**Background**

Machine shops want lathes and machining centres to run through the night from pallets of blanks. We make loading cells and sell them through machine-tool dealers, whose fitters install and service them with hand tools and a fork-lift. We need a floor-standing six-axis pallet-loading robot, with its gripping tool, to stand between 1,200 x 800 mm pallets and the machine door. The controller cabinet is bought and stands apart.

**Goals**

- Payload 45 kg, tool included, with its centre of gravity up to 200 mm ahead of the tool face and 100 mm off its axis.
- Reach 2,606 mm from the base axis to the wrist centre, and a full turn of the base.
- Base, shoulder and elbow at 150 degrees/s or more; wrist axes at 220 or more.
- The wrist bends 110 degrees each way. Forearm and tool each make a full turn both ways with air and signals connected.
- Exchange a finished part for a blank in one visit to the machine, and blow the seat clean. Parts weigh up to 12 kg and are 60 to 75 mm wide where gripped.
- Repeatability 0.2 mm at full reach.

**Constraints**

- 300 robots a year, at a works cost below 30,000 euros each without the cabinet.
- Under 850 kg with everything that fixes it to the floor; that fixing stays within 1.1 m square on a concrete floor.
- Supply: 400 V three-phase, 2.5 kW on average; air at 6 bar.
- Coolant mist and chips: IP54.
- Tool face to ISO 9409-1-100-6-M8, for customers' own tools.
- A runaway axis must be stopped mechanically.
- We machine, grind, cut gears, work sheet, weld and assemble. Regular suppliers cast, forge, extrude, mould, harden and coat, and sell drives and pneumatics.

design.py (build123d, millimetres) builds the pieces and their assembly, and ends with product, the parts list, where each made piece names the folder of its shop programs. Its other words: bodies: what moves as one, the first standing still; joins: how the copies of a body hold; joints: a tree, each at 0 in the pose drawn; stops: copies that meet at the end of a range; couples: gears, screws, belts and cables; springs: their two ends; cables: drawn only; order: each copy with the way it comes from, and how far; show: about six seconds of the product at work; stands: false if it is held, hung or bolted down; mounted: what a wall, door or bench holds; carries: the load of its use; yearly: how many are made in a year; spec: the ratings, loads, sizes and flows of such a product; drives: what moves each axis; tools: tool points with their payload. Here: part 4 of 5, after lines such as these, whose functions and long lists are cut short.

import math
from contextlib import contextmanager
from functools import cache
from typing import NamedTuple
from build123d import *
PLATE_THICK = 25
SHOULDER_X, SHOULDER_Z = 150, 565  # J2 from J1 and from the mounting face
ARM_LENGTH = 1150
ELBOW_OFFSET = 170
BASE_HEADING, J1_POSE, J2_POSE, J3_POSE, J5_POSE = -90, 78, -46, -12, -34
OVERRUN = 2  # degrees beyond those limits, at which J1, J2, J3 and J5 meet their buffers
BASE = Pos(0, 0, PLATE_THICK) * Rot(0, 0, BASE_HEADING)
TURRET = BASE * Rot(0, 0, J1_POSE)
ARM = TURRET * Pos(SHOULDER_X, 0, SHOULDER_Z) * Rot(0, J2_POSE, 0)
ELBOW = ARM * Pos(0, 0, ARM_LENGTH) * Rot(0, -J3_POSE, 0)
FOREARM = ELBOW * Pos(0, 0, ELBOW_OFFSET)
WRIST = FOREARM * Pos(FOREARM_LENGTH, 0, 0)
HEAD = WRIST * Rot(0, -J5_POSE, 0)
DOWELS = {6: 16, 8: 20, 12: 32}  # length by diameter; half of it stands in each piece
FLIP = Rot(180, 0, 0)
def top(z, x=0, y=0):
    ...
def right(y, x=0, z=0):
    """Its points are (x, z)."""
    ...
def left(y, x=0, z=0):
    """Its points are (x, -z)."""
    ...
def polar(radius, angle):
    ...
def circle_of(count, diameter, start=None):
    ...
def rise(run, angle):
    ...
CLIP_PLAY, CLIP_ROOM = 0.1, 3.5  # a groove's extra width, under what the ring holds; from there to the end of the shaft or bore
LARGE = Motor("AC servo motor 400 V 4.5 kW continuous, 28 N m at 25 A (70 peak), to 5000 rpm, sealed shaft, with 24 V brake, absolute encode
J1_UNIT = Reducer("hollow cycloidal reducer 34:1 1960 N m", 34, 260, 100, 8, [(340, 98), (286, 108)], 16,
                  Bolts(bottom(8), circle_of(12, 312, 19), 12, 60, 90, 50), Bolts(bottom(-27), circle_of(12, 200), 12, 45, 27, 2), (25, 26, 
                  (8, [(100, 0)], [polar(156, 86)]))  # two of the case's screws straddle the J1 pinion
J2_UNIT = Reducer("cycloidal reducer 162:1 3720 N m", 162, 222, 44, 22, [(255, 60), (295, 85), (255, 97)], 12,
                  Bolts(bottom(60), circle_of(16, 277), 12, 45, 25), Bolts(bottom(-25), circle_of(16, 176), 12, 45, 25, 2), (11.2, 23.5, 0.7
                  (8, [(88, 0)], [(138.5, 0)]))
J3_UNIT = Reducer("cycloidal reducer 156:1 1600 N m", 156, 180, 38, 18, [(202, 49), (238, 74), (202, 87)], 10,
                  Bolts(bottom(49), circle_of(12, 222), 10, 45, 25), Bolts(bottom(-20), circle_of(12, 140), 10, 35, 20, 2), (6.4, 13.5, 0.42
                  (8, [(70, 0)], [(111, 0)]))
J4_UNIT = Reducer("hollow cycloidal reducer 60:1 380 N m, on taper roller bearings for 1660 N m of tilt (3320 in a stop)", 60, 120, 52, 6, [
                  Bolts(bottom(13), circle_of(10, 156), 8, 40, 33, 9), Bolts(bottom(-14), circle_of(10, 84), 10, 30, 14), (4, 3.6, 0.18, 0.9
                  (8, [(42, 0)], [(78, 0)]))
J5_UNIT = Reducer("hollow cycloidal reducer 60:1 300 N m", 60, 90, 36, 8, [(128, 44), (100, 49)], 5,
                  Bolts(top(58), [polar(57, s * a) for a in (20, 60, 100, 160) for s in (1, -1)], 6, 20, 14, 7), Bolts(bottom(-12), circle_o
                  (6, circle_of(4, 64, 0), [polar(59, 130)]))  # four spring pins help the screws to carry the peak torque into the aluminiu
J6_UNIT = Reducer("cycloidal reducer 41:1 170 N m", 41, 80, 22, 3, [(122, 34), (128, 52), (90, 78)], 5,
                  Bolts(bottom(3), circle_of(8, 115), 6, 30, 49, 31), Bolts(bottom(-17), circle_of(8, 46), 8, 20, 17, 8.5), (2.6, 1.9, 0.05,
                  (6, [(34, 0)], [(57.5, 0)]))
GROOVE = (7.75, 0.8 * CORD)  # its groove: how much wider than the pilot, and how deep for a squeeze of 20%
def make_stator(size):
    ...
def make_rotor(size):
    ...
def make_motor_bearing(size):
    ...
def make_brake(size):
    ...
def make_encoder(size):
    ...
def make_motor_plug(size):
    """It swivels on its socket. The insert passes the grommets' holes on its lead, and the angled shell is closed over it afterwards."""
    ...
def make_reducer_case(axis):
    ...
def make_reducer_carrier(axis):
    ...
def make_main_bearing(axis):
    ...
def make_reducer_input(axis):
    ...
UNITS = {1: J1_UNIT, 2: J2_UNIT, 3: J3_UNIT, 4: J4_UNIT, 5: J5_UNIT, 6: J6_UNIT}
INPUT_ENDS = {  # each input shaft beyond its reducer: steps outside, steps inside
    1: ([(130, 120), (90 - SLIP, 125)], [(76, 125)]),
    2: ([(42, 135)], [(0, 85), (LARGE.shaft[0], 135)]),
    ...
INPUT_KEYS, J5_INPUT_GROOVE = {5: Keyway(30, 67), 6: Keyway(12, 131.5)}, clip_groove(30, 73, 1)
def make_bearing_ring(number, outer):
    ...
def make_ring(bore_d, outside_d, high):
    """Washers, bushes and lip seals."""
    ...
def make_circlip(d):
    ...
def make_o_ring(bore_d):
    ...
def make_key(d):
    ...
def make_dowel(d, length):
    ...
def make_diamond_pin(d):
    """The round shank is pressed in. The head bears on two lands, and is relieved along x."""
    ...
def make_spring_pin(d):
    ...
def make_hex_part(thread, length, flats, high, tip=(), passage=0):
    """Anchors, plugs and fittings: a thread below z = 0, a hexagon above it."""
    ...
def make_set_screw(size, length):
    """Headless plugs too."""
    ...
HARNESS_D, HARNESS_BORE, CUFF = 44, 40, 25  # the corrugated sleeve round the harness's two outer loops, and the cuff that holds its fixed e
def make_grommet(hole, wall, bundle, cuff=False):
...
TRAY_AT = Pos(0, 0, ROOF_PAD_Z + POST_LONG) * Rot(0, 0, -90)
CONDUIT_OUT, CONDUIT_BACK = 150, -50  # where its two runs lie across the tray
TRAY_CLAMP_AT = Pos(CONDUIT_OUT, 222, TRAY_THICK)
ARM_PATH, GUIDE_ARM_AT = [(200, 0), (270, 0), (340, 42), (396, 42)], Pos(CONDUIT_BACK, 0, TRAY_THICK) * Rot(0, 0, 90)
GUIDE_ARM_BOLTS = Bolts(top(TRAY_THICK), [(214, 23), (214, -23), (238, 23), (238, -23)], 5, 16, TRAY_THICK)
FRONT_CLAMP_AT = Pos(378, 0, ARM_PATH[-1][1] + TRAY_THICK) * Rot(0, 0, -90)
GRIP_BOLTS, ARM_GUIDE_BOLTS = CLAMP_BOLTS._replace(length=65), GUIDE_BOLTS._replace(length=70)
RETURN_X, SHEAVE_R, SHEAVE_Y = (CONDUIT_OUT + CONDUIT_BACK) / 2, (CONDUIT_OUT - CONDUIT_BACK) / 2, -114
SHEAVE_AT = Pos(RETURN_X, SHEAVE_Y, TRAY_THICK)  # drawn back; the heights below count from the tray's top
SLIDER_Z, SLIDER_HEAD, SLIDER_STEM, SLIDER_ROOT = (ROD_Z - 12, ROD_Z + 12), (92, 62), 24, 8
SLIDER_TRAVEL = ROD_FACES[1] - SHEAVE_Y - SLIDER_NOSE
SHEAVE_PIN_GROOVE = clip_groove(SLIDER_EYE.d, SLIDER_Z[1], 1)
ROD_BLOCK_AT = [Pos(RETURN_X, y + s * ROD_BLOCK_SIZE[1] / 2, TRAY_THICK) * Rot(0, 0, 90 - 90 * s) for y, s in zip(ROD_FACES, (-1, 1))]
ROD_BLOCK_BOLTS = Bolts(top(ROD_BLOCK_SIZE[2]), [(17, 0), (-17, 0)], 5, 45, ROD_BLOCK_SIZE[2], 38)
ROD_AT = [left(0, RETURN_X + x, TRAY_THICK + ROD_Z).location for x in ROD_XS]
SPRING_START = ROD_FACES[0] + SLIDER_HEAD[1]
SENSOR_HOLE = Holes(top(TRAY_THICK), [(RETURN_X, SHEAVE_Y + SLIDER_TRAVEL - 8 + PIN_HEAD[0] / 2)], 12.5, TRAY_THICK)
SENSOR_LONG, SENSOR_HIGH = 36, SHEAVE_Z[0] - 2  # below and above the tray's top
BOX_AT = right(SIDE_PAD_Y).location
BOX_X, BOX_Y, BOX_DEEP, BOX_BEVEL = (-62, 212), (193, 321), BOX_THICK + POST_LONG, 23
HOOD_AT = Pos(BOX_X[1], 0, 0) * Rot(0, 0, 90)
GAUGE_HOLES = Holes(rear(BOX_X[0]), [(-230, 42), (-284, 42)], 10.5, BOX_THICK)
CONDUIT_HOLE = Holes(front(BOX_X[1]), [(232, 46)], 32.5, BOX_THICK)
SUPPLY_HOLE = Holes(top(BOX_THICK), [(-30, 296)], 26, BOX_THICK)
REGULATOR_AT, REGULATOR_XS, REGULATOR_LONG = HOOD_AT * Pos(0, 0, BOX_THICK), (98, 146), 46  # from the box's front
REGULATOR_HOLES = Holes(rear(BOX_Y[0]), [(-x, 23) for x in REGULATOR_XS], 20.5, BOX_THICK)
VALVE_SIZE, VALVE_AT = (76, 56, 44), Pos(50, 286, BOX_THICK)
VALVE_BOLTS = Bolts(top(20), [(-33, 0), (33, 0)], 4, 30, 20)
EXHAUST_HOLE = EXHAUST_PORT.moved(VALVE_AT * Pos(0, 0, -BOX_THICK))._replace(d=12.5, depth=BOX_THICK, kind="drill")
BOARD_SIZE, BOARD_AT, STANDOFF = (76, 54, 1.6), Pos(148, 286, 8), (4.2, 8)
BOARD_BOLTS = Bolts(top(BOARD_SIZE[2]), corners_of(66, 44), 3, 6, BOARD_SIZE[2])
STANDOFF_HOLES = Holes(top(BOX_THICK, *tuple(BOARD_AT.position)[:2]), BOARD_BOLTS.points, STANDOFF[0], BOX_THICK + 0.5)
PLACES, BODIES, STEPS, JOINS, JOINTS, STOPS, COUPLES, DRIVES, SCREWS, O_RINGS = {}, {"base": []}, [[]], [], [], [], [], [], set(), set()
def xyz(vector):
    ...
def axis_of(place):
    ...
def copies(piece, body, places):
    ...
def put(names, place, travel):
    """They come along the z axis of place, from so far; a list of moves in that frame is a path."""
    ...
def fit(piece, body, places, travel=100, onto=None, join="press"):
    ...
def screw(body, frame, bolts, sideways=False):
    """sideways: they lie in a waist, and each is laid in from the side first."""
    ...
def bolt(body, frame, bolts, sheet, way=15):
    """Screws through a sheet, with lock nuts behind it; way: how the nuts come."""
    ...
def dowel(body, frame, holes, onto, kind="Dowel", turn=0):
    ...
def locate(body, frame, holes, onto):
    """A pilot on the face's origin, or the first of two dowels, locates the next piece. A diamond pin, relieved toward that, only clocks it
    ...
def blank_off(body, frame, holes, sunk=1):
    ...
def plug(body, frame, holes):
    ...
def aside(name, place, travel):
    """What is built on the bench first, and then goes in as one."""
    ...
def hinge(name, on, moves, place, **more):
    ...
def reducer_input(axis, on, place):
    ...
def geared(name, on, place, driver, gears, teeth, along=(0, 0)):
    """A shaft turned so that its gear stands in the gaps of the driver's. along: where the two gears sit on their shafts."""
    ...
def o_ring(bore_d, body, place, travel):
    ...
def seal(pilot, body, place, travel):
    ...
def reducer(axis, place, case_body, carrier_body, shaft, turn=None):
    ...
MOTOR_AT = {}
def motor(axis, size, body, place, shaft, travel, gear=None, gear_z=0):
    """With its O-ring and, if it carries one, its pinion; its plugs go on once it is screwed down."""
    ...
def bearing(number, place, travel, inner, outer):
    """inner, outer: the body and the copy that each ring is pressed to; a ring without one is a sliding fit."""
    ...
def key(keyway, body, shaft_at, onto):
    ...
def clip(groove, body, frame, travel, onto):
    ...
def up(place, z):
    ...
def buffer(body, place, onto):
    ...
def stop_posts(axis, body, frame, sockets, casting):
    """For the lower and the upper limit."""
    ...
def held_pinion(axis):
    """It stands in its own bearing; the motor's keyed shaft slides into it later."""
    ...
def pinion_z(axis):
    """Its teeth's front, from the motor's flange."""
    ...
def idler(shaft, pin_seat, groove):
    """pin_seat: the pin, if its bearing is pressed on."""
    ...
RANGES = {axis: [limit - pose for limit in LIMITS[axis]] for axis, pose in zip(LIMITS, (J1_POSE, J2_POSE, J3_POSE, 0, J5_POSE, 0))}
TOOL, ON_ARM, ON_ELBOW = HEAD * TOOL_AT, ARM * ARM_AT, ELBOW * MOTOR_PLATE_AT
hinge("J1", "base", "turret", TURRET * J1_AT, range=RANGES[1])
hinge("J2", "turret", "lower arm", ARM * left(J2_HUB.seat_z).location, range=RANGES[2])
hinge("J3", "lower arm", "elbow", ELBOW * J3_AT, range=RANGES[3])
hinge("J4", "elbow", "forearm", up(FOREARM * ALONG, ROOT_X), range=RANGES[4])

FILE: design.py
hinge("J5", "forearm", "head", WRIST * right(0).location, range=RANGES[5])
hinge("J6", "head", "tool", TOOL, range=RANGES[6])

# The gear trains, from each reducer back to its motor
j1_input = reducer_input(1, "turret", TURRET * J1_AT)
j1_rotor = geared("J1 rotor", "turret", TURRET * J1_MOTOR_AT, j1_input, ["J1 pinion-1", "Centre gear-1"], J1_TEETH)
j2_input = reducer_input(2, "turret", TURRET * J2_AT)
j3_input = reducer_input(3, "elbow", ELBOW * J3_AT)
j4_input = reducer_input(4, "elbow", ELBOW * J4_AT)
j5_input = reducer_input(5, "forearm", WRIST * J5_AT)
j6_input = reducer_input(6, "head", HEAD * J6_AT)
CROSS, BETWEEN, SIDE = WRIST * left(0, MITRE_APEX).location, WRIST * left(0, MITRE_APEX / 2).location, (SIDE_TEETH, SIDE_TEETH)
j5_idler = geared("J5 idler", "forearm", up(BETWEEN, SIDE_GEAR_Y[5]), j5_input, ["Idler-1", "J5 side gear-2"], SIDE)
sleeve = geared("cross sleeve", "forearm", CROSS, j5_idler, ["J5 side gear-1", "Idler-1"], SIDE)
drive_tube = geared("drive tube", "forearm", FOREARM * ALONG, sleeve, ["Big mitre gear-1", "Big mitre gear-2"], (BIG_MITRE.teeth,) * 2, (APEX_X - BIG_MITRE.start, BIG_MITRE.start))
centre_shaft = geared("centre shaft", "forearm", WRIST * left(0).location, j6_input, ["Small mitre gear-3", "Small mitre gear-4"], (SMALL_MITRE.teeth,) * 2, (-SMALL_MITRE.start, 0))
j6_idler = geared("J6 idler", "forearm", up(BETWEEN, SIDE_GEAR_END[6]) * FLIP, centre_shaft, ["Idler-2", "J6 side gear-2"], SIDE)
cross_shaft = geared("cross shaft", "forearm", CROSS, j6_idler, ["J6 side gear-1", "Idler-2"], SIDE)
core = geared("core shaft", "forearm", FOREARM * ALONG, cross_shaft, ["Small mitre gear-1", "Small mitre gear-2"], (SMALL_MITRE.teeth,) * 2, (APEX_X - SMALL_MITRE.start, SMALL_MITRE.start))
wrist_rotors = {axis: geared(f"J{axis} rotor", "elbow", ON_ELBOW * WRIST_MOTOR_AT[axis], driver, [f"J{axis} pinion-1", f"J{axis} wheel-1"], WRIST_TEETH)
                for axis, driver in ((4, j4_input), (5, drive_tube), (6, core))}

# All screws are grade 12.9 and set with thread locker, which also seals the motor plate's through holes; neither is listed
# The motor plate, the side cover, the forearm's flange and the covers of body and valve box lie on flange sealant; it is not listed

# Floor plate, base and turret
fit("Floor plate", "base", Pos())
fit("Anchor", "base", ANCHORS.places)
dowel("base", BASE, FOOT_DOWELS, "Floor plate-1")
with aside("swivel", BASE, 400):
    fit("Turret", "turret", TURRET)
    fit("Lip seal", "turret", up(TURRET, GEAR_ROOM[1]), -100, "Turret-1")
    with aside("J1 reducer", TURRET, -200):
        reducer(1, TURRET * J1_AT, "turret", "base", j1_input, BASE * J1_AT)
        fit("Centre gear", j1_input.name, up(TURRET, CENTRE_GEAR_Z))
        screw(j1_input.name, TURRET, CENTRE_GEAR_BOLTS)
    screw("turret", TURRET * J1_AT, J1_UNIT.case_bolts)
    dowel("turret", TURRET, BRACKET_DOWELS, "Turret-1", "Spring pin")
    with aside("J1 stop", TURRET * STOP_AT, 150):
        fit("Stop bracket", "turret", TURRET * STOP_AT)
        fit("Stop dog", "stop dog", TURRET * STOP_AT * Pos(STOP_RADIUS, 0), -70)
    screw("turret", TURRET, BRACKET_BOLTS)
    with aside("base", BASE, -300):
        fit("Base", "base", BASE)
        fit("Cable tube", "base", BASE, 100, "Base-1")
        for end in (up(BASE, BASE_CEILING) * FLIP, up(BASE, TUBE_TOP)):
            fit("Tube bush", "base", end, 50, "Cable tube-1")
        fit("Base grommet", "base", BASE * BASE_PORT.places[0], 40, "Base-1", "snap")
        fit("Stop pin", "base", BASE * STOP_PAD.location)
        buffer("base", BASE * STOP_PAD.offset(STOP_PIN_HIGH).location, "Stop pin-1")
        screw("base", BASE, STOP_PIN_BOLT)
        blank_off("base", BASE, BASE_EYES)
        blank_off("base", BASE, BASE_FRONT_HOLES, 3)
        plug("base", BASE, J1_DRAIN[1])
    screw("base", BASE * J1_AT, J1_UNIT.output_bolts)
JOINTS.append({"name": "stop dog", "type": "slide", "on": "turret", "moves": "stop dog", "at": xyz((TURRET * STOP_AT * Pos(STOP_RADIUS, 0, DOG_HEAD[1])).position), "axis": xyz(Plane(TURRET).y_dir),
               "range": [-DOG_TRAVEL, DOG_TRAVEL], "holds_by": "load"})  # the pin pushes it along over the last 11 degrees of J1
STOPS += [{"joint": "stop dog", "at": s * DOG_TRAVEL, "between": ["Stop dog-1", "Stop bracket-1"]} for s in (-1, 1)]
fit("Washer M20", "base", [BASE * at for at in FOOT_BOLTS._replace(sink=WASHER_M20[2]).places], 30)
screw("base", BASE, FOOT_BOLTS._replace(sink=0))
blank_off("turret", TURRET, J1_PLUGS)
blank_off("turret", TURRET, TURRET_EYES)
blank_off("turret", TURRET, ROOF_PLUG, 2)
blank_off("turret", TURRET, J1_OUTLET[1])
blank_off("turret", TURRET, J2_OUTLET[1])
stop_posts(2, "turret", TURRET, J2_SOCKETS, "Turret-1")
motor(1, "large", "turret", TURRET * J1_MOTOR_AT, j1_rotor, [(0, 0, 74), (*polar(400, 90 - J1_MOTOR_ANGLE), 0)], J1_PINION, -LARGE.shaft[1] - 2)

# Shoulder and lower arm
with aside("J2 reducer", TURRET * J2_AT, -200):
    reducer(2, TURRET * J2_AT, "turret", "lower arm", j2_input, ARM * right(J2_HUB.seat_z).location)
screw("turret", TURRET * J2_AT, J2_UNIT.case_bolts)
motor(2, "large", "turret", TURRET * J2_MOTOR_AT, j2_input, 350)
fit("Lower arm", "lower arm", ON_ARM, 150)
screw("lower arm", ON_ARM, J2_HUB.bolts)

# Elbow
with aside("elbow", ELBOW * J3_AT, 150):
    fit("Elbow housing", "elbow", ELBOW)
    stop_posts(3, "elbow", ELBOW, J3_SOCKETS[::-1], "Elbow housing-1")
    blank_off("elbow", ELBOW, J3_OUTLET[1])
    with aside("J3 reducer", ELBOW * J3_AT, -200):
        reducer(3, ELBOW * J3_AT, "elbow", "lower arm", j3_input, up(ARM, ARM_LENGTH) * J3_AT)
    screw("elbow", ELBOW * J3_AT, J3_UNIT.case_bolts)
    motor(3, "medium", "elbow", ELBOW * J3_MOTOR_AT, j3_input, 350)
screw("lower arm", ON_ARM, J3_HUB.bolts)
J4_SHAFT_AT = up(j4_input.at, NECK_FRONT + J4_UNIT.seat) * FLIP
bearing("6810", up(J4_SHAFT_AT, J4_BEARING_X), -100, (j4_input.name, "J4 shaft-1"), ("elbow", "Elbow housing-1"))
clip(INPUT_GROOVE, "elbow", ELBOW * INPUT_SEAT.face.location, 100, "Elbow housing-1")
with aside("J4 shaft", J4_SHAFT_AT, 450):
    fit("J4 shaft", j4_input.name, J4_SHAFT_AT)
    key(J4_KEYS[1], j4_input.name, J4_SHAFT_AT, "J4 shaft-1")
    o_ring(J4_NOSE_SEAL[0], j4_input.name, up(J4_SHAFT_AT, J4_NOSE_SEAL[1] + J4_NOSE_SEAL[2] / 2), 20)
fit("J4 input seal", "elbow", up(ELBOW * J4_SEAL_SEAT.face.location, -J4_SEAL[2]), 80, "Elbow housing-1")
with aside("J4 reducer", ELBOW * J4_AT, -200):
    reducer(4, ELBOW * J4_AT, "elbow", "forearm", j4_input)
screw("elbow", ELBOW * J4_AT, J4_UNIT.case_bolts)
key(J4_KEYS[0], j4_input.name, J4_SHAFT_AT, "J4 shaft-1")
fit("J4 wheel", j4_input.name, up(J4_SHAFT_AT, WHEEL_X[4]), -100, "J4 shaft-1", "glue")
clip(J4_GROOVES[0], j4_input.name, J4_SHAFT_AT, -60, "J4 shaft-1")
held_pinion(4)

# Forearm and its two inner shafts
ON_FOREARM = FOREARM * ALONG
with aside("forearm root", ON_FOREARM, 100):
    fit("Forearm root", "forearm", ON_FOREARM)
    fit("J4 output seal", "forearm", up(ON_FOREARM, ROOT_X + ROOT_SEAT.steps[0][1]), -30, "Forearm root-1")
screw("forearm", ON_FOREARM, ROOT_BOLTS)
fit("Dowel 6", "forearm", up(ON_FOREARM * JOINT_DOWEL.places[0], -JOINT_DOWEL.depth), 40, "Forearm root-1")
TUBE_END, CORE_END, STEADY_AT = up(drive_tube.at, APEX_X) * FLIP, up(core.at, APEX_X) * FLIP, up(ON_FOREARM, JOINT_X - JOINT_SPIGOT)
with aside("forearm tube", ON_FOREARM, 750):
    fit("Forearm tube", "forearm", ON_FOREARM)
    with aside("drive tube", drive_tube.at, 1300):
        fit("Drive tube", drive_tube.name, drive_tube.at)
        for x, travel in zip(GUIDE_BUSH_X, (-450, 450)):
            fit("Guide bush", drive_tube.name, up(drive_tube.at, x), travel, "Drive tube-1", "glue")
        clip(DRIVE_TUBE_GROOVES[1], drive_tube.name, drive_tube.at, 50, "Drive tube-1")
        bearing("6806", up(TUBE_END, BIG_MITRE.hub[1]), -50, (drive_tube.name, None), ("forearm", "Forearm tube-1"))
        key(DRIVE_TUBE_KEYS[1], drive_tube.name, drive_tube.at, "Drive tube-1")
    clip(TUBE_GROOVE, "forearm", ON_FOREARM, 50, "Forearm tube-1")
    fit("Big mitre gear", drive_tube.name, TUBE_END, -50, "Drive tube-1", "glue")  # each mitre gear is keyed, and bonded with retaining compound
    with aside("steady", STEADY_AT, -750):
        fit("Steady ring", "forearm", STEADY_AT, 100, "Forearm tube-1")
        bearing("6806", up(STEADY_AT, CLIP_ROOM), -30, (drive_tube.name, None), ("forearm", "Steady ring-1"))
        clip(STEADY_GROOVE, "forearm", STEADY_AT, -20, "Steady ring-1")
screw("forearm", ON_FOREARM, JOINT_BOLTS, sideways=True)
clip(DRIVE_TUBE_GROOVES[3], drive_tube.name, drive_tube.at, -60, "Drive tube-1")
bearing("6806", up(drive_tube.at, WHEEL_X[4]), -100, (drive_tube.name, None), (j4_input.name, None))
key(DRIVE_TUBE_KEYS[0], drive_tube.name, drive_tube.at, "Drive tube-1")
fit("J5 wheel", drive_tube.name, up(drive_tube.at, WHEEL_X[5]), -100, "Drive tube-1", "glue")
clip(DRIVE_TUBE_GROOVES[0], drive_tube.name, drive_tube.at, -40, "Drive tube-1")
held_pinion(5)
with aside("core shaft", core.at, 1300):
    fit("Core shaft", core.name, core.at)
    clip(CORE_GROOVES[1], core.name, core.at, 50, "Core shaft-1")
    bearing("6801", up(CORE_END, SMALL_MITRE.hub[1]), -50, (core.name, None), (drive_tube.name, "Drive tube-1"))
    key(CORE_KEYS[1], core.name, core.at, "Core shaft-1")
clip(DRIVE_TUBE_GROOVES[2], drive_tube.name, drive_tube.at, 40, "Drive tube-1")
fit("Small mitre gear", core.name, CORE_END, -50, "Core shaft-1", "glue")
clip(CORE_GROOVES[0], core.name, core.at, -40, "Core shaft-1")
key(CORE_KEYS[0], core.name, core.at, "Core shaft-1")
fit("J6 wheel", core.name, up(core.at, WHEEL_X[6] + WRIST_GEAR_WIDE) * FLIP, 100, "Core shaft-1", "glue")
bearing("6801", ON_ELBOW, 30, (core.name, None), ("elbow", None))
locate("elbow", ON_ELBOW, PLATE_DOWELS, "Elbow housing-1")
fit("Motor plate", "elbow", ON_ELBOW)
screw("elbow", ON_ELBOW, PLATE_BOLTS)
for axis, rotor in wrist_rotors.items():
    motor(axis, "small", "elbow", ON_ELBOW * WRIST_MOTOR_AT[axis], rotor, 200, None if axis in PINION_SEATS else PINIONS[axis], pinion_z(axis))
for port in (*GREASE_PORTS, *J4_PORTS):
    plug("elbow", ELBOW, port)

# Wrist
with aside("wrist", ON_FOREARM, 150):
    fit("Wrist base", "forearm", WRIST)
    plug("forearm", WRIST, MITRE_PORTS[0])
    blank_off("forearm", WRIST, MITRE_PORTS[1])
    seal(WRIST_SPIGOT[0], "forearm", up(WRIST * COLLAR_SEAT.face.location, -GROOVE[1] / 2), 30)
    fit("Dowel 6", "forearm", up(ON_FOREARM * WRIST_DOWEL.places[0], -WRIST_DOWEL.depth), 40, "Wrist base-1")
    with aside("cross shafts", CROSS, 150):
        fit("Cross sleeve", sleeve.name, sleeve.at)
        for y, travel in zip(CROSS_BEARING_Y, (-50, 50)):
            bearing("6806", up(CROSS, y), travel, (sleeve.name, "Cross sleeve-1"), ("forearm", "Wrist base-1"))
        for y, travel in ((SMALL_MITRE.hub[1], -30), (SLEEVE_END - 5, 30)):
            bearing("6801", up(CROSS, y), travel, (cross_shaft.name, None), (sleeve.name, "Cross sleeve-1"))
        fit("Gear spacer", sleeve.name, sleeve.at, 50)
        fit("Cross shaft", cross_shaft.name, cross_shaft.at, 150)
        for shaft, keyways, name in ((sleeve, SLEEVE_KEYS, "Cross sleeve-1"), (cross_shaft, CROSS_KEYS, "Cross shaft-1")):
            for keyway in keyways:
                key(keyway, shaft.name, shaft.at, name)
    clip(CROSS_GROOVE, "forearm", CROSS, 60, "Wrist base-1")
    for gear, shaft, name, back in (("Big mitre gear", sleeve, "Cross sleeve-1", 30), ("Small mitre gear", cross_shaft, "Cross shaft-1", 19)):  # in through the neck
        fit(gear, shaft.name, shaft.at, [(0, 0, -back), xyz((shaft.at.inverse() * CROSS * Pos(-100, 0, 0)).position)], name, "glue")
    with aside("J5 reducer", j5_input.at, -200):
        reducer(5, WRIST * J5_AT, "forearm", "head", j5_input, HEAD * J5_AT)
    screw("forearm", WRIST * J5_AT, J5_UNIT.case_bolts)
    bearing("6801", up(WRIST * J5_AT, INPUT_ENDS[5][1][0][1]), 50, (centre_shaft.name, None), (j5_input.name, "J5 reducer input-1"))  # 0.5 short of the gear's hub, so the shaft floats in it
    for shaft, at, groove, name in ((sleeve, sleeve.at, SLEEVE_GROOVE, "Cross sleeve-1"), (j5_input, WRIST * left(0).location, J5_INPUT_GROOVE, "J5 reducer input-1")):
        fit("J5 side gear", shaft.name, up(at, SIDE_GEAR_END[5]) * FLIP, -60, name, "glue")
        clip(groove, shaft.name, shaft.at, 30, name)
    with aside("idler pin", BETWEEN, 80):
        fit("Idler pin", "forearm", BETWEEN, 100, "Wrist base-1")
        idler(j5_idler, "Idler pin-1", IDLER_PIN_GROOVES[0])
    fit("Wrist head", "head", HEAD, [(0, -150, 0)])
    screw("head", HEAD * J5_AT, J5_UNIT.output_bolts)
    for limit, way, face, bolts in zip(RANGES[5], (-1, 1), WRIST_PAD_FACES, WRIST_PAD_BOLTS):
        pad = fit("Wrist pad", "head", HEAD * face.location, 30)
        screw("head", HEAD, bolts)
        STOPS.append({"joint": "J5", "at": limit + way * OVERRUN, "between": ["Wrist base-1", pad]})
    seal(RING_PILOT, "head", up(HEAD * RING_AT, -GROOVE[1] / 2), 30)
    fit("Wrist ring", "head", HEAD * RING_AT)
    screw("head", HEAD * RING_AT, RING_BOLTS)
    seal(CAP_PILOT, "head", up(HEAD * CAP_AT, -GROOVE[1] / 2), 50)
    with aside("wrist cap", HEAD * CAP_AT, 250):
        fit("Wrist cap", "head", HEAD * CAP_AT)
        with aside("centre shaft", centre_shaft.at, 50):
            fit("Centre shaft", centre_shaft.name, centre_shaft.at)
            bearing("6001", up(HEAD * CAP_AT, QUILL), 30, (centre_shaft.name, None), ("head", "Wrist cap-1"))
            clip(CENTRE_GROOVES[0], centre_shaft.name, centre_shaft.at, -20, "Centre shaft-1")
        clip(CAP_GROOVE, "head", HEAD * CAP_AT, -180, "Wrist cap-1")
        key(CENTRE_KEYS[0], centre_shaft.name, centre_shaft.at, "Centre shaft-1")
        fit("Small mitre gear", centre_shaft.name, centre_shaft.at * FLIP, -180, "Centre shaft-1", "glue")
    screw("head", HEAD * CAP_AT, CAP_BOLTS)
    plug("head", HEAD * CAP_AT, CAP_PLUG)
    key(CENTRE_KEYS[1], centre_shaft.name, centre_shaft.at, "Centre shaft-1")
    for shaft, name in ((cross_shaft, "Cross shaft-1"), (centre_shaft, "Centre shaft-1")):
        fit("J6 side gear", shaft.name, up(shaft.at, SIDE_GEAR_END[6]) * FLIP, -60, name, "glue")
        clip(SIDE_GEAR_GROOVE, shaft.name, shaft.at, 20, name)
    idler(j6_idler, None, IDLER_PIN_GROOVES[1])
    fit("Side cover", "forearm", WRIST * SIDE_COVER_AT)
    screw("forearm", WRIST, SIDE_BOLTS)
    plug("forearm", WRIST * SIDE_COVER_AT, SIDE_PLUG)
    blank_off("head", HEAD, HEAD_OUTLET[1])
    with aside("J6 reducer", j6_input.at, -200):
        reducer(6, HEAD * J6_AT, "head", "tool", j6_input)
        fit("Small mitre gear", j6_input.name, up(j6_input.at, NOSE_X + J6_UNIT.seat) * FLIP, -50, "J6 reducer input-1", "glue")
    screw("head", HEAD * J6_AT, J6_UNIT.case_bolts)
    fit("Tool flange", "tool", TOOL)
    fit("End cap", "tool", up(TOOL, -FLANGE_RECESS[1] - END_CAP[1] - 1), 30, "Tool flange-1")
    screw("tool", TOOL, J6_UNIT.output_bolts._replace(face=top(-FLANGE_RECESS[1])))
screw("forearm", ON_FOREARM, WRIST_BOLTS, sideways=True)

# Plugs and covers, once the harness is drawn in
ON_BACK = BASE * BASE_BACK.location
ON_BATTERY = ON_BACK * Pos(*BATTERY_AT, CONNECTOR_THICK)
with aside("connector plate", ON_BACK, 50):
    fit("Connector plate", "base", ON_BACK)
    for name, at in zip(("Power connector", "Signal connector"), SOCKET_AT):
        fit(name, "base", ON_BACK * Pos(*at, CONNECTOR_THICK))
    screw("base", ON_BACK, SOCKET_BOLTS)
    fit("Battery box", "base", ON_BATTERY)
    screw("base", ON_BACK, BATTERY_BOLTS)
    fit("Cell", "base", [ON_BATTERY * Pos(*at, CELL_Z) * (Pos(0, 0, CELL[1]) * FLIP if k % 2 else Pos()) for k, at in enumerate(CELLS_AT)], 80)
    fit("Battery lid", "base", ON_BATTERY)
    screw("base", ON_BATTERY, BATTERY_LID_BOLTS)
    fit("Air inlet", "base", ON_BACK * AIR_INLET.places[0])
    fit("Nut M12", "base", up(ON_BACK * AIR_INLET.places[0], -CONNECTOR_THICK - 6), -40)
    fit("Washer M6", "base", up(ON_BACK * EARTH_BOLT.places[0], -EARTH_BOLT.grip))
    bolt("base", ON_BACK, EARTH_BOLT, CONNECTOR_THICK)
screw("base", BASE, CONNECTOR_BOLTS)
fit("Plug guard", "base", BASE * GUARD_AT, [(0, 300, 0)])
screw("base", BASE * GUARD_AT, GUARD_BOLTS)
fit("Turret grommet", "turret", TURRET * HARNESS_PORT.places[0], 40, "Turret-1", "snap")
fit("Elbow grommet", "elbow", ELBOW * TUB_PORT.places[0], 30, "Elbow housing-1", "snap")
fit("Lead grommet", "elbow", [ON_ELBOW * at for at in LEAD_HOLES.places], 30, "Motor plate-1", "snap")
fit("Washer M6", "lower arm", up(ON_ARM * ARM_EARTH.places[0], -ARM_EARTH.grip))
screw("lower arm", ON_ARM, ARM_EARTH)
fit("Turret cover", "turret", TURRET * COVER_FACE.location, [xyz(COVER_FACE.to_local_coords(COVER_FACE.origin + Vector(0, -300, 0)))])
screw("turret", TURRET, COVER_BOLTS)
screw("turret", TURRET, WING_BOLTS)
for hub, cover in ((J2_HUB, "Shoulder hub cover"), (J3_HUB, "Elbow hub cover")):
    plug("lower arm", ON_ARM, hub.plugs)
    at = ON_ARM * Pos(hub.x, 0, hub.top)
    with aside(cover.lower(), at, 100):
        fit(cover, "lower arm", at)
        fit("Sleeve swivel", "lower arm", up(at, HUB_COVER_THICK), 30)
        fit("Nut M50", "lower arm", at * FLIP, 30)
    screw("lower arm", ON_ARM, hub.cover_bolts)
ON_HOLDER = ELBOW * HOLDER_AT
fit("Post", "elbow", [ON_HOLDER * Pos(*at, -POST_LONG) for at in HOLDER_BOLTS.points])
fit("Harness holder", "elbow", ON_HOLDER)
screw("elbow", ON_HOLDER, HOLDER_BOLTS)
fit("Harness grommet", "elbow", ON_HOLDER * HOLDER_EYE.places[0], 30, "Harness holder-1", "snap")
with aside("arm hatch", ON_ARM, 100):
    fit("Arm hatch", "lower arm", up(ON_ARM, ARM_HATCH_Z))
    fit("Harness clamp", "lower arm", [ON_ARM * at for at in BUNDLE_BOLTS.tapped.places], -30)
    screw("lower arm", ON_ARM, BUNDLE_BOLTS)
screw("lower arm", ON_ARM, HATCH_BOLTS)
fit("Elbow cover", "elbow", ELBOW * right(TUB_RIM).location)
screw("elbow", ELBOW, TUB_BOLTS)
fit("Motor cover", "elbow", ELBOW * RED_AT, 200)
screw("elbow", ELBOW * RED_AT, RED_BOLTS)

# Valve box and hose carrier
ON_BOX, ON_TRAY = ELBOW * BOX_AT, ELBOW * TRAY_AT
with aside("valve box", ON_BOX, 150):
    fit("Valve box", "elbow", ON_BOX)
    fit("Standoff", "elbow", [up(ON_BOX * at, -BOX_THICK) for at in STANDOFF_HOLES.places], -30, "Valve box-1")
    fit("Valve board", "elbow", ON_BOX * BOARD_AT)
    screw("elbow", ON_BOX * BOARD_AT, BOARD_BOLTS)
    fit("Valve block", "elbow", ON_BOX * VALVE_AT)
    bolt("elbow", ON_BOX * VALVE_AT, VALVE_BOLTS, BOX_THICK)
    fit("Silencer", "elbow", ON_BOX * EXHAUST_HOLE.places[0], 30)
    fit("Gauge", "elbow", [ON_BOX * at for at in GAUGE_HOLES.places], 40)
    fit("Nut M10", "elbow", [up(ON_BOX * at, -BOX_THICK - 5) for at in GAUGE_HOLES.places], -20)
    fit("Conduit gland", "elbow", ON_BOX * CONDUIT_HOLE.places[0], 40)
    fit("Nut M32", "elbow", up(ON_BOX * CONDUIT_HOLE.places[0], -BOX_THICK - 6), -20)
    fit("Box grommet", "elbow", ON_BOX * SUPPLY_HOLE.places[0], 100, "Valve box-1", "snap")
with aside("regulators", ON_BOX, 150):
    fit("Regulator bracket", "elbow", ON_BOX * REGULATOR_AT)
    fit("Regulator", "elbow", [up(ON_BOX * REGULATOR_AT * at, -BOX_THICK) for at in REGULATOR_HOLES.places], -50)
    fit("Nut M20", "elbow", [ON_BOX * REGULATOR_AT * at for at in REGULATOR_HOLES.places], 50)
screw("elbow", ELBOW, BOX_BOLTS)
fit("Post", "elbow", [ON_BOX * Pos(*at, BOX_THICK) for at in HOOD_BOLTS.points])
fit("Valve hood", "elbow", ON_BOX * HOOD_AT, 150)
screw("elbow", ELBOW, HOOD_BOLTS)
fit("Post", "elbow", [ELBOW * Pos(*at, ROOF_PAD_Z) for at in TRAY_BOLTS.points])
fit("Hose tray", "elbow", ON_TRAY)
screw("elbow", ELBOW, TRAY_BOLTS)
SENSOR_AT = ON_TRAY * SENSOR_HOLE.places[0]
fit("Pull sensor", "elbow", SENSOR_AT, 60)
fit("Nut M12x1", "elbow", up(SENSOR_AT, -TRAY_THICK) * FLIP, 40)
ON_RODS, ON_SHEAVE = [ON_TRAY * at for at in ROD_AT], ON_TRAY * SHEAVE_AT
with aside("conduit return", ON_TRAY, 100):
    fit("Rod block", "elbow", ON_TRAY * ROD_BLOCK_AT[0])
    fit("Guide rod", "elbow", ON_RODS)
    with aside("slider", ON_RODS[0], 500):
        fit("Conduit slider", "conduit slider", ON_SHEAVE)
        fit("Sheave", "sheave", ON_SHEAVE, -50)
        fit("Sheave pin", "conduit slider", ON_SHEAVE, -80, "Conduit slider-1")
        clip(SHEAVE_PIN_GROOVE, "conduit slider", ON_SHEAVE, 20, "Sheave pin-1")
    fit("Return spring", "elbow", [up(at, SPRING_START) for at in ON_RODS], 450)
    put(copies("Rod block", "elbow", [ON_TRAY * ROD_BLOCK_AT[1]]), ON_RODS[0], 120)
for at in ROD_BLOCK_AT:
    bolt("elbow", ON_TRAY * at, ROD_BLOCK_BOLTS, TRAY_THICK)
JOINTS.append({"name": "conduit slider", "type": "slide", "on": "elbow", "moves": "conduit slider", "at": xyz(up(ON_RODS[0], SPRING_START - SLIDER_HEAD[1] / 2).position), "axis": xyz(axis_of(ON_RODS[0])),
               "range": [0, SLIDER_TRAVEL], "holds_by": "load"})
STOPS += [{"joint": "conduit slider", "at": at, "between": ["Conduit slider-1", stop]} for at, stop in ((0, "Rod block-1"), (SLIDER_TRAVEL, "Rod block-2"))]
hinge("sheave", "conduit slider", "sheave", up(ON_SHEAVE, CLAMP_EYE))
fit("Guide arm", "elbow", ON_TRAY * GUIDE_ARM_AT)
bolt("elbow", ON_TRAY * GUIDE_ARM_AT, GUIDE_ARM_BOLTS, TRAY_THICK)
CLAMPS = [ON_TRAY * TRAY_CLAMP_AT, ON_TRAY * GUIDE_ARM_AT * FRONT_CLAMP_AT, ON_FOREARM * GUIDE_AT, TOOL * TOOL_CLAMP_AT]
for piece, at, bolts in zip(("Conduit grip", "Conduit guide"), CLAMPS, (GRIP_BOLTS, ARM_GUIDE_BOLTS)):
    fit(piece, "elbow", at)
    bolt("elbow", at, bolts, TRAY_THICK)
fit("Conduit guide", "forearm", CLAMPS[2])
screw("forearm", CLAMPS[2], GUIDE_BOLTS)

# Double gripper
locate("tool", TOOL, FLANGE_DOWEL, "Tool flange-1")
fit("Gripper adapter", "tool", TOOL)
screw("tool", TOOL, ADAPTER_BOLTS)
fit("Conduit clamp", "tool", CLAMPS[3])
screw("tool", CLAMPS[3], CLAMP_BOLTS)
CONDUIT_END_AT = CLAMPS[3] * CLAMP_SEAT.face.location
fit("Conduit end", "tool", CONDUIT_END_AT, 60)
fit("Nut M32", "tool", up(CONDUIT_END_AT, -CLAMP_SIZE[1] - 6), -20)
locate("tool", TOOL * BLOCK_AT, BLOCK_DOWEL, "Gripper adapter-1")
fit("Gripper block", "tool", TOOL * BLOCK_AT)
screw("tool", TOOL * BLOCK_AT, BLOCK_BOLTS)
NOZZLE_AT, FEED_AT = (TOOL * BLOCK_AT * port.places[0] for port in (NOZZLE_PORT, FEED_PORT))
fit("Nozzle", "tool", NOZZLE_AT, 30)
fit("Hose fitting", "tool", FEED_AT, 30)
GRIPPERS = []
for k, side in enumerate(("upper", "lower")):
    seat = TOOL * BLOCK_AT * SEAT_AT[k]
    locate("tool", seat, SEAT_DOWELS, "Gripper block-1")
    name = fit("Gripper seat", "tool", seat)
    screw("tool", seat, SEAT_BOLTS)
    locate("tool", up(seat, SEAT_SIZE[2]), GRIPPER_DOWELS, name)
    fit("Gripper fence", "tool", seat * FENCE_AT)
    screw("tool", seat * FENCE_AT, FENCE_BOLTS)
    for bolts in SEAT_SCREWS:
        screw("tool", seat, bolts)
    at = up(seat, SEAT_SIZE[2]) * Rot(0, 0, 180 * k)
    jaws = {f"{side} grip": at, f"{side} counter jaw": at * Rot(0, 0, 180)}
    parts = [*copies("Gripper body", "tool", [at]), *[copies("Gripper jaw", name, [place])[0] for name, place in jaws.items()], *copies("Gripper pinion", f"{side} pinion", [up(at, JAW_T[0][1])])]
    put(parts, at, 100)
    screw("tool", at, GRIPPER_BOLTS)
    for (name, place), jaw in zip(jaws.items(), parts[1:]):
        locate(name, up(place, JAW_TOP), FINGER_DOWELS, jaw)
        fit("Finger", name, up(place, JAW_TOP))
        screw(name, up(place, JAW_TOP), FINGER_BOLTS)
        JOINTS.append({"name": name, "type": "slide", "on": "tool", "moves": name, "at": xyz(up(place, JAW_T[1][1]).position), "axis": xyz(Plane(place).y_dir), "range": [-JAW_STROKE / 2, JAW_STROKE / 2]})
    hinge(f"{side} pinion", "tool", f"{side} pinion", up(at, JAW_T[0][1]))
    feed = math.radians(JAW_PINION_D / 2)  # mm a degree
    COUPLES.append({"follows": f"{side} pinion", "drive": f"{side} grip", "ratio": 1 / feed, "between": [parts[3], parts[1]], "unit": True})
    COUPLES.append({"follows": f"{side} counter jaw", "drive": f"{side} pinion", "ratio": feed, "between": parts[2:], "unit": True})
    DRIVES.append({"joint": f"{side} grip", "by": parts[:2], "rated": 900, "peak": 900, "speed": 100})
    GRIPPERS.append(at)

# ---------------------------------------------------------------- Harness and hoses
FRAMES = {"base": BASE, "turret": TURRET, "lower arm": ON_ARM, "elbow": ELBOW, "forearm": FOREARM, "head": HEAD, "tool": TOOL}
CABLES = []


def via(body, *corners, frame=None, radius=None):
    """Corners of a cable's way, given in a link's frame. radius: of the bends there, if it isn't the cable's own."""
    return [(body, ((frame or FRAMES[body]) * Pos(*corner)).position, radius) for corner in corners]


def lane(way, across):
    """The same way for a cable that lies beside it in the bundle; across: how far, square to the first straight."""
    corners, point = [], way[0][1] + across
    for (_, a, _), (body, b, radius), (_, c, _) in zip(way, way[1:], [*way[2:], way[-1]]):
        before = (b - a).normalized()
        mitre = before + (c - b).normalized() if c != b else before
        point += before * ((b - point).dot(mitre) / before.dot(mitre))
        corners.append((body, point, radius))
    return [(way[0][0], way[0][1] + across, way[0][2]), *corners]


def cable(d, finish, way, radius=None):
    """Straight between the corners, and bent round each, as widely as the straights allow."""
    points = [point for _, point, _ in way]
    runs = [b - a for a, b in zip(points, points[1:])]
    wanted = [0, *[rise(corner[2] or radius or 3.3 * d, a.get_angle(b) / 2) for corner, a, b in zip(way[1:], runs, runs[1:])], 0]
    room = [min(1, run.length / (a + b + 1e-6)) for run, a, b in zip(runs, wanted, wanted[1:])]
    marks = [(way[0][0], points[0], runs[0])]
    for k in range(1, len(runs)):
        cut = wanted[k] * min(room[k - 1], room[k])
        marks += [(way[k][0], points[k] + run.normalized() * (side * cut), run) for side, run in ((-1, runs[k - 1]), (1, runs[k]))]
    marks.append((way[-1][0], points[-1], runs[-1]))
    marks = [mark for mark, after in zip(marks, marks[1:]) if (after[1] - mark[1]).length > 1] + marks[-1:]
    CABLES.append({"d": d, "finish": finish, "through": [[body, xyz(point), xyz(run.normalized())] for body, point, run in marks]})


def loop(body, hub, *legs):
    """A half circle outside a hub's swivel, from one leg (x, z) to the other."""
    radius = math.dist(*legs) / 2
    return via(body, *[(x, hub.top + HUB_COVER_THICK + SWIVEL_HIGH + radius, z) for x, z in legs], radius=radius + BUNDLE_D / 2)


def local(corner, frame):
    return (frame.inverse() * Pos(corner[1])).position


def to_socket(axis, socket, body, start, d):
    """Along the motor, and round into its plug. start: where the lead runs, in the motor's frame."""
    m, at, plugs = MOTOR_AT[axis]
    end = (plugs[socket] * Pos(*m.outlet)).position
    return via(body, (start.X, start.Y, end.Z - 7 * d), end + Plane(plugs[socket]).x_dir * 3.5 * d, end, frame=at)


POWER, SIGNAL, AIR = "black rubber", "dark grey rubber", "blue plastic"
POWER_D, ENCODER_D, AIR_D, CONTROL_D, PILOT_D = {1: 11, 2: 11, 3: 10, 4: 8, 5: 8, 6: 8}, 6, 8, 7, 5
(PORT_Y, UNDER_J1), BESIDE_NECK = BASE_PORT.points[0], 97

# From the base's grommet the loose leads lie in a loop round the floor before they rise: a metre of them shares the twist of J1
SLACK = via("base", (0, 0, UNDER_J1), (0, -PORT_Y, UNDER_J1), (-PORT_Y, -PORT_Y, UNDER_J1), (-PORT_Y, PORT_Y, UNDER_J1), (-BASE_RIB_X - 45, PORT_Y, UNDER_J1))
RISER = SLACK[:1] + via("turret", (0, 0, HARNESS_Z))
# Between the grommets on turret and elbow, only the clamps in the middle of the arm grip the leads: 1.1 m of them shares the twist of J2, and 1 m that of J3, at most 140 degrees a metre
J2_LOOP, J3_LOOP = loop("turret", J2_HUB, (0, HARNESS_Z), (SHOULDER_X, SHOULDER_Z)), loop("elbow", J3_HUB, (0, 0), (CROSSING, CROSSING))
TRUNK = [*RISER, *J2_LOOP, *via("lower arm", (0, 0, 178), *[(HATCH_CENTRE[0] + x, HATCH_CENTRE[1], BUNDLE_Z) for x in (-100, 100)], (880, 40, 182), (1030, 10, 208), (ARM_LENGTH, 0, 208)),
         *J3_LOOP, *via("elbow", (CROSSING, BESIDE_NECK, CROSSING))]
for cuff, corners, hub in ((via("turret", (0, 0, 3), frame=TURRET * HARNESS_PORT.places[0]), J2_LOOP, J2_HUB), (via("elbow", (0, 0, 3), frame=ON_HOLDER * HOLDER_EYE.places[0]), J3_LOOP[::-1], J3_HUB)):
    cable(HARNESS_D, "black plastic", cuff + corners + via("lower arm", (hub.x, 0, hub.top + HUB_COVER_THICK + SWIVEL_FOOT)))  # the sleeve
LANES = dict(zip([(4, 0), (4, 1), (5, 0), (5, 1), (6, 0), (6, 1), "air", (3, 1), "control"], circle_of(9, 27))) | {(3, 0): (0, 0), "earth": polar(17, 0)}
LANES |= dict(zip([(1, 0), (1, 1), (2, 1), (2, 0)], [polar(23, a + J1_POSE) for a in (205, 235, 275, 305)]))


def from_plate(at, name, way, deep=12):
    """From the connector plate through the base's grommet, round the slack loop, and up its lane."""
    across = (BASE * Pos(*LANES[name])).position - BASE.position
    start = via("base", (*at, CONNECTOR_THICK - deep), (*at, -50), frame=ON_BACK) + via("base", (-235, 60, 40), (-235, -70, 40)) * (at[0] < 0)
    return start + lane([RISER[1], *SLACK], across)[:0:-1] + lane(way, across)[1:]


def past_stop(k):
    """The leads that run back along the elbow's neck lie side by side above the J3 stop."""
    return via("elbow", (112 + 2 * k, BESIDE_NECK, 184 + 8 * k))


for axis in UNITS:
    for socket, (d, finish) in enumerate(((POWER_D[axis], POWER), (ENCODER_D, SIGNAL))):
        pin = (SOCKET_AT[socket][0] + (7 if axis % 2 else -7), SOCKET_AT[socket][1] + (32, 18)[socket] * ((axis - 1) // 2 - 1))
        way, at = from_plate(pin, (axis, socket), TRUNK if axis > 2 else RISER), MOTOR_AT[axis][1]
        end = local(way[-1], FRAMES[way[-1][0]])
        if axis == 1:
            way = way[:-1] + via("turret", (end.X, end.Y, 350), (end.X + 4, end.Y - 3, 410))
        elif axis == 2:
            way = way[:-1] + via("turret", (end.X, end.Y, 350), (26, -24, 440), (26, -60, 540 + 50 * socket))
        elif axis == 3:
            x, z = TUB_PORT.points[0]
            way += via("elbow", (216 - 10 * socket, BESIDE_NECK, 125), (216 - 10 * socket, BESIDE_NECK, 45), (x + 4 - 9 * socket, BESIDE_NECK, -z))
        else:
            hole = ON_ELBOW * LEAD_HOLES.places[axis - 4] * Pos(0, 7.5 * socket - 3.5)
            y, z = tuple((ELBOW.inverse() * hole).position)[1:]
            way += past_stop(2 * (6 - axis) + socket) + via("elbow", (-46, BESIDE_NECK, z), (-82, y, z))
            if axis == 5:  # between the other two motors
                way += via("elbow", (-y, z - ELBOW_OFFSET, 34), (-16, 6 + 8 * socket, 56), frame=ON_ELBOW)
        cable(d, finish, way + to_socket(axis, socket, way[-1][0], local(way[-1], at), d))

IN_BOX = lambda *corners: via("elbow", *corners, frame=ON_BOX)
(SUPPLY_X, SUPPLY_Y), (VALVE_X, VALVE_Y, _), (BOARD_X, BOARD_Y, _) = SUPPLY_HOLE.points[0], VALVE_AT.position, BOARD_AT.position
VALVE_TOP, BOARD_TOP, VALVE_HALF = BOX_THICK + VALVE_SIZE[2], STANDOFF[1] + BOARD_SIZE[2], VALVE_SIZE[1] / 2
TERMINALS = {"supply": (-24, -6), "valves": (0, 18), "tool": (24, -6), "return": (20, 18)}  # on the valve board
board_terminal = lambda name, z: (BOARD_X + TERMINALS[name][0], BOARD_Y + TERMINALS[name][1], z)
cable(AIR_D, AIR, from_plate(AIR_INLET.points[0], "air", TRUNK, 14) + past_stop(7) + via("elbow", (SUPPLY_X, BESIDE_NECK + 9, SUPPLY_Y + 5)) + IN_BOX((SUPPLY_X, SUPPLY_Y + 5, 32), (VALVE_X - 26, SUPPLY_Y + 5, 32)))
cable(CONTROL_D, SIGNAL, from_plate((SOCKET_AT[1][0], SOCKET_AT[1][1] + 9), "control", TRUNK) + past_stop(6) + via("elbow", (SUPPLY_X, BESIDE_NECK + 9, SUPPLY_Y - 5))
      + IN_BOX((SUPPLY_X, SUPPLY_Y - 5, 66), board_terminal("supply", 66), board_terminal("supply", BOARD_TOP)))
cable(4, SIGNAL, via("base", (*BATTERY_AT, CONNECTOR_THICK), (*BATTERY_AT, -40), (SOCKET_AT[1][0], SOCKET_AT[1][1] - 27, -40), (SOCKET_AT[1][0], SOCKET_AT[1][1] - 27, CONNECTOR_THICK - 12), frame=ON_BACK))
cable(4, "green plastic", via("base", (*EARTH_BOLT.points[0], CONNECTOR_THICK + EARTH_BOLT.grip - EARTH_BOLT.length), (*EARTH_BOLT.points[0], -30), (SOCKET_AT[0][0], SOCKET_AT[0][1] - 48, -30),
                              (SOCKET_AT[0][0], SOCKET_AT[0][1] - 48, CONNECTOR_THICK - 12), frame=ON_BACK))
earth = from_plate(EARTH_BOLT.points[0], "earth", TRUNK[:5], EARTH_BOLT.length - EARTH_BOLT.grip)
cable(4, "green plastic", earth + via("lower arm", (*ARM_EARTH.points[0], 178), (*ARM_EARTH.points[0], ARM_EARTH.face.origin.Z + ARM_EARTH.size)))
cable(4, SIGNAL, via("elbow", (0, 0, -SENSOR_LONG), (0, 0, -64), frame=SENSOR_AT) + IN_BOX((10, SUPPLY_Y - 20, -36), (SUPPLY_X + 7, SUPPLY_Y, -36), (SUPPLY_X + 7, SUPPLY_Y, 56), (130, SUPPLY_Y - 2, 56),
                                                                                           board_terminal("return", 56), board_terminal("return", BOARD_TOP)))
GLAND_X, (GLAND_Y, GLAND_Z) = BOX_X[1] - 12, CONDUIT_HOLE.points[0]
cable(PILOT_D, SIGNAL, IN_BOX(board_terminal("valves", BOARD_TOP), board_terminal("valves", 72), (VALVE_X + 18, VALVE_Y + 18, 72), (VALVE_X + 18, VALVE_Y + 18, VALVE_TOP)))
GLAND_LANES = [(GLAND_Y + across, GLAND_Z + high) for high in (6, 0, -6) for across in (5, 11)]  # five hoses, then the sensors' lead
cable(4, SIGNAL, IN_BOX(board_terminal("tool", BOARD_TOP), board_terminal("tool", GLAND_LANES[5][1]), (BOARD_X + 24, *GLAND_LANES[5]), (GLAND_X, *GLAND_LANES[5])))
for k, (port, gauge) in enumerate(zip(REGULATOR_HOLES.places, GAUGE_HOLES.places)):
    (x, y, z), dial = (REGULATOR_AT * up(port, -BOX_THICK - REGULATOR_LONG)).position, up(gauge, -14).position
    behind = [(x, VALVE_Y - VALVE_HALF - 3), (VALVE_X - 52, VALVE_Y - VALVE_HALF - 3), (VALVE_X - 52, VALVE_Y - 6), (VALVE_X - 26, VALVE_Y - 6)]
    for level in (z + 3, z + 9):  # to the regulator, and back to its gripper's valve; all are plugged in with the hood off
        cable(4, AIR, IN_BOX(*[(*at, level) for at in [(x, y), *(behind if k else [(x, VALVE_Y - 12), (VALVE_X + 26, VALVE_Y - 12)])]]))
    cable(4, AIR, IN_BOX(dial, (dial.X + 30, dial.Y, dial.Z), (0, VALVE_Y - 22 + 12 * k, dial.Z), (VALVE_X - 26, VALVE_Y - 22 + 12 * k, dial.Z)))
for k, (y, z) in enumerate(GLAND_LANES[:5]):  # open and close for each gripper, and the nozzle
    outlet, level = (VALVE_X + 18 * (k // 2 - 1), VALVE_Y - 22 + 8 * (k % 2)), z + 24
    cable(PILOT_D, AIR, IN_BOX((*outlet, VALVE_TOP), (*outlet, level), (130, y, level), (165, y, z), (GLAND_X, y, z)))

# The corrugated conduit, with the grippers' hoses and sensor leads in it: over the carrier, along the forearm and round the wrist
eye = lambda k, body, *along: via(body, *[(0, y, CLAMP_EYE) for y in along], frame=CLAMPS[k])
cable(CONDUIT_D, "black plastic", [*IN_BOX((BOX_X[1] + 6, GLAND_Y, GLAND_Z), (375, GLAND_Y, GLAND_Z)), *eye(0, "elbow", 153),
                                   *via("conduit slider", *[(x, SHEAVE_Y - SHEAVE_R, TRAY_THICK + CLAMP_EYE) for x in (CONDUIT_OUT, CONDUIT_BACK)], frame=ON_TRAY), *via("elbow", (CONDUIT_BACK, 230, TRAY_THICK + CLAMP_EYE), frame=ON_TRAY),
                                   *eye(1, "elbow", -45, 45), *eye(2, "forearm", 70, -75), *via("forearm", (1100, -122, -38), (1250, -125, -115)), *via("head", (130, -135, -10)),
                                   *via("tool", (0, 0, 125), (0, 0, 4), frame=CONDUIT_END_AT)], SHEAVE_R)
for k, at in enumerate(GRIPPERS):
    for port, finish, n in zip(GRIPPER_PORTS, (AIR, SIGNAL, AIR), range(3)):
        x, y = polar(10, 180 * k + 60 * n + 30)
        cable(PILOT_D, finish, via("tool", (x, y, -CONDUIT_END_LONG), (x, y, -130 - 6 * n), frame=CONDUIT_END_AT) + via("tool", (0, 0, 16 + 6 * n), (0, 0, 0), frame=at * port))
cable(PILOT_D, AIR, via("tool", (0, 0, -CONDUIT_END_LONG), (0, 0, -112), frame=CONDUIT_END_AT) + via("tool", (0, 0, 45), (0, 0, FITTING_LONG), frame=FEED_AT))


def placed(piece, shape):
    return [place * shape for place in PLACES[piece]]


if __name__ == "__main__":
    assembly = Compound(children=[
        *placed("Floor plate", make_floor_plate()),  # Floor plate
        *placed("Anchor", make_hex_part(16, PLATE_THICK, 24, 14, ((16, 22),))),  # Anchor
        *placed("Dowel 12", make_dowel(12, DOWELS[12])),  # Dowel 12
        *placed("Diamond pin 8", make_diamond_pin(8)),  # Diamond pin 8
        *placed("Spring pin 12", make_spring_pin(12)),  # Spring pin 12
        *placed("Turret", make_turret()),  # Turret
        *placed("Lip seal", make_ring(*LIP_SEAL)),  # Lip seal
        *placed("J1 reducer case", make_reducer_case(1)),  # J1 reducer case
        *placed("J1 reducer bearing", make_main_bearing(1)),  # J1 reducer bearing
        *placed("J1 reducer carrier", make_reducer_carrier(1)),  # J1 reducer carrier
        *placed("J1 reducer input", make_reducer_input(1)),  # J1 reducer input
        *placed("O-ring 288", make_o_ring(288)),  # O-ring 288
        *placed("O-ring 116", make_o_ring(116)),  # O-ring 116
        *placed("Centre gear", make_centre_gear()),  # Centre gear
        *placed("Stop bracket", make_stop_bracket()),  # Stop bracket
        *placed("Stop dog", make_stop_dog()),  # Stop dog
        *placed("Base", make_base()),  # Base
        *placed("Cable tube", make_cable_tube()),  # Cable tube
        *placed("Stop pin", make_stop_pin()),  # Stop pin
        *placed("Buffer", make_ring(BUFFER[0] - 1, *BUFFER[1:])),  # Buffer
        *placed("Stop post", make_stop_post()),  # Stop post
        *placed("Tube bush", make_tube_bush()),  # Tube bush
        *placed("Base grommet", make_grommet(BASE_PORT.d, TURRET_WEB, 58)),  # Base grommet
        *placed("Socket plug", make_set_screw(10, 8)),  # Socket plug
        *placed("Washer M20", make_ring(*WASHER_M20)),  # Washer M20
        *placed("Large motor stator", make_stator("large")),  # Large motor stator
        *placed("Large motor rotor", make_rotor("large")),  # Large motor rotor
        *placed("Large motor brake", make_brake("large")),  # Large motor brake
        *placed("Large motor encoder", make_encoder("large")),  # Large motor encoder
        *placed("Large motor bearing", make_motor_bearing("large")),  # Large motor bearing
        *placed("Large motor plug", make_motor_plug("large")),  # Large motor plug
        *placed("J1 pinion", make_j1_pinion()),  # J1 pinion
        *placed("Set screw M6x8", make_set_screw(6, 8)),  # Set screw M6x8
        *placed("J2 reducer case", make_reducer_case(2)),  # J2 reducer case
        *placed("J2 reducer bearing", make_main_bearing(2)),  # J2 reducer bearing
        *placed("J2 reducer carrier", make_reducer_carrier(2)),  # J2 reducer carrier
        *placed("J2 reducer input", make_reducer_input(2)),  # J2 reducer input
        *placed("O-ring 257", make_o_ring(257)),  # O-ring 257
        *placed("Lower arm", make_lower_arm()),  # Lower arm
        *placed("Elbow housing", make_elbow_housing()),  # Elbow housing
        *placed("J3 reducer case", make_reducer_case(3)),  # J3 reducer case
        *placed("J3 reducer bearing", make_main_bearing(3)),  # J3 reducer bearing
        *placed("J3 reducer carrier", make_reducer_carrier(3)),  # J3 reducer carrier
        *placed("J3 reducer input", make_reducer_input(3)),  # J3 reducer input
        *placed("O-ring 204", make_o_ring(204)),  # O-ring 204
        *placed("Medium motor stator", make_stator("medium")),  # Medium motor stator
        *placed("Medium motor rotor", make_rotor("medium")),  # Medium motor rotor
        *placed("Medium motor brake", make_brake("medium")),  # Medium motor brake
        *placed("Medium motor encoder", make_encoder("medium")),  # Medium motor encoder
        *placed("Medium motor bearing", make_motor_bearing("medium")),  # Medium motor bearing
        *placed("Medium motor plug", make_motor_plug("medium")),  # Medium motor plug
        *placed("O-ring 112", make_o_ring(112)),  # O-ring 112
        *placed("Bearing 6810 inner ring", make_bearing_ring("6810", outer=False)),  # Bearing 6810 inner ring
        *placed("Bearing 6810 outer ring", make_bearing_ring("6810", outer=True)),  # Bearing 6810 outer ring
        *placed("J4 shaft", make_j4_shaft()),  # J4 shaft
        *placed("O-ring 40", make_o_ring(40)),  # O-ring 40
        *placed("Key 6", make_key(DRIVE_TUBE_D)),  # Key 6
        *placed("J4 reducer case", make_reducer_case(4)),  # J4 reducer case
        *placed("J4 reducer bearing", make_main_bearing(4)),  # J4 reducer bearing
        *placed("J4 reducer carrier", make_reducer_carrier(4)),  # J4 reducer carrier
        *placed("J4 reducer input", make_reducer_input(4)),  # J4 reducer input
        *placed("O-ring 138", make_o_ring(138)),  # O-ring 138
        *placed("O-ring 66", make_o_ring(66)),  # O-ring 66
        *placed("J4 wheel", make_wheel(4)),  # J4 wheel
        *placed("J4 input seal", make_ring(*J4_SEAL)),  # J4 input seal
        *placed("J4 output seal", make_ring(*ROOT_SEAL)),  # J4 output seal
        *placed("Forearm root", make_forearm_root()),  # Forearm root
        *placed("Dowel 6", make_dowel(6, DOWELS[6])),  # Dowel 6
        *placed("Diamond pin 6", make_diamond_pin(6)),  # Diamond pin 6
        *placed("Spring pin 6", make_spring_pin(6)),  # Spring pin 6
        *placed("Forearm tube", make_forearm_tube()),  # Forearm tube
        *placed("Drive tube", make_drive_tube()),  # Drive tube
        *placed("Guide bush", make_ring(*GUIDE_BUSH)),  # Guide bush
        *placed("Bearing 6806 inner ring", make_bearing_ring("6806", outer=False)),  # Bearing 6806 inner ring
        *placed("Bearing 6806 outer ring", make_bearing_ring("6806", outer=True)),  # Bearing 6806 outer ring
        *placed("Big mitre gear", make_mitre_gear(BIG_MITRE)),  # Big mitre gear
        *placed("Steady ring", make_steady_ring()),  # Steady ring
        *placed("Bearing 6805 inner ring", make_bearing_ring("6805", outer=False)),  # Bearing 6805 inner ring
        *placed("Bearing 6805 outer ring", make_bearing_ring("6805", outer=True)),  # Bearing 6805 outer ring
        *placed("J5 wheel", make_wheel(5)),  # J5 wheel
        *placed("Core shaft", make_core_shaft()),  # Core shaft
        *placed("Bearing 6801 inner ring", make_bearing_ring("6801", outer=False)),  # Bearing 6801 inner ring
        *placed("Bearing 6801 outer ring", make_bearing_ring("6801", outer=True)),  # Bearing 6801 outer ring
        *placed("Key 4", make_key(CORE_D)),  # Key 4
        *placed("Small mitre gear", make_mitre_gear(SMALL_MITRE)),  # Small mitre gear
        *placed("J6 wheel", make_wheel(6)),  # J6 wheel
        *placed("Motor plate", make_motor_plate()),  # Motor plate
        *placed("Small motor stator", make_stator("small")),  # Small motor stator
        *placed("Small motor rotor", make_rotor("small")),  # Small motor rotor
        *placed("Small motor brake", make_brake("small")),  # Small motor brake
        *placed("Small motor encoder", make_encoder("small")),  # Small motor encoder
        *placed("Small motor bearing", make_motor_bearing("small")),  # Small motor bearing
        *placed("Small motor plug", make_motor_plug("small")),  # Small motor plug
        *placed("O-ring 82", make_o_ring(82)),  # O-ring 82
        *placed("J4 pinion", make_pinion(4)),  # J4 pinion
        *placed("Set screw M4x6", make_set_screw(4, 6)),  # Set screw M4x6
        *placed("J5 pinion", make_pinion(5)),  # J5 pinion
        *placed("J6 pinion", make_pinion(6)),  # J6 pinion
        *placed("Grease plug", make_hex_part(10, 8, 14, 5)),  # Grease plug
        *placed("Wrist base", make_wrist_base()),  # Wrist base
        *placed("O-ring 94", make_o_ring(94)),  # O-ring 94
        *placed("Cross sleeve", make_cross_sleeve()),  # Cross sleeve
        *placed("Cross shaft", make_cross_shaft()),  # Cross shaft
        *placed("Gear spacer", make_gear_spacer()),  # Gear spacer
        *placed("Circlip", make_circlip(42)),  # Circlip
        *placed("Circlip 21", make_circlip(21)),  # Circlip 21
        *placed("Circlip 28", make_circlip(28)),  # Circlip 28
        *placed("Circlip 65", make_circlip(65)),  # Circlip 65
        *placed("Shaft circlip", make_circlip(12)),  # Shaft circlip
        *placed("Shaft circlip 30", make_circlip(30)),  # Shaft circlip 30
        *placed("Shaft circlip 50", make_circlip(50)),  # Shaft circlip 50
        *placed("J5 reducer case", make_reducer_case(5)),  # J5 reducer case
        *placed("J5 reducer bearing", make_main_bearing(5)),  # J5 reducer bearing
        *placed("J5 reducer carrier", make_reducer_carrier(5)),  # J5 reducer carrier
        *placed("J5 reducer input", make_reducer_input(5)),  # J5 reducer input
        *placed("O-ring 102", make_o_ring(102)),  # O-ring 102
        *placed("O-ring 77", make_o_ring(77)),  # O-ring 77
        *placed("J5 side gear", make_side_gear(5)),  # J5 side gear
        *placed("Idler pin", make_idler_pin()),  # Idler pin
        *placed("Idler", make_idler()),  # Idler
        *placed("Bearing 6001 inner ring", make_bearing_ring("6001", outer=False)),  # Bearing 6001 inner ring
        *placed("Bearing 6001 outer ring", make_bearing_ring("6001", outer=True)),  # Bearing 6001 outer ring
        *placed("Wrist head", make_wrist_head()),  # Wrist head
        *placed("Wrist pad", make_wrist_pad()),  # Wrist pad
        *placed("Centre shaft", make_centre_shaft()),  # Centre shaft
        *placed("J6 side gear", make_side_gear(6)),  # J6 side gear
        *placed("Side cover", make_side_cover()),  # Side cover
        *placed("O-ring 106", make_o_ring(106)),  # O-ring 106
        *placed("Wrist ring", make_wrist_ring()),  # Wrist ring
        *placed("O-ring 72", make_o_ring(72)),  # O-ring 72
        *placed("Wrist cap", make_wrist_cap()),  # Wrist cap
        *placed("J6 reducer case", make_reducer_case(6)),  # J6 reducer case
        *placed("J6 reducer bearing", make_main_bearing(6)),  # J6 reducer bearing
        *placed("J6 reducer carrier", make_reducer_carrier(6)),  # J6 reducer carrier
        *placed("J6 reducer input", make_reducer_input(6)),  # J6 reducer input
        *placed("O-ring 92", make_o_ring(92)),  # O-ring 92
        *placed("O-ring 28", make_o_ring(28)),  # O-ring 28
        *placed("Tool flange", make_tool_flange()),  # Tool flange
        *placed("End cap", make_end_cap()),  # End cap
        *placed("Connector plate", make_connector_plate()),  # Connector plate
        *placed("Power connector", make_socket(0)),  # Power connector
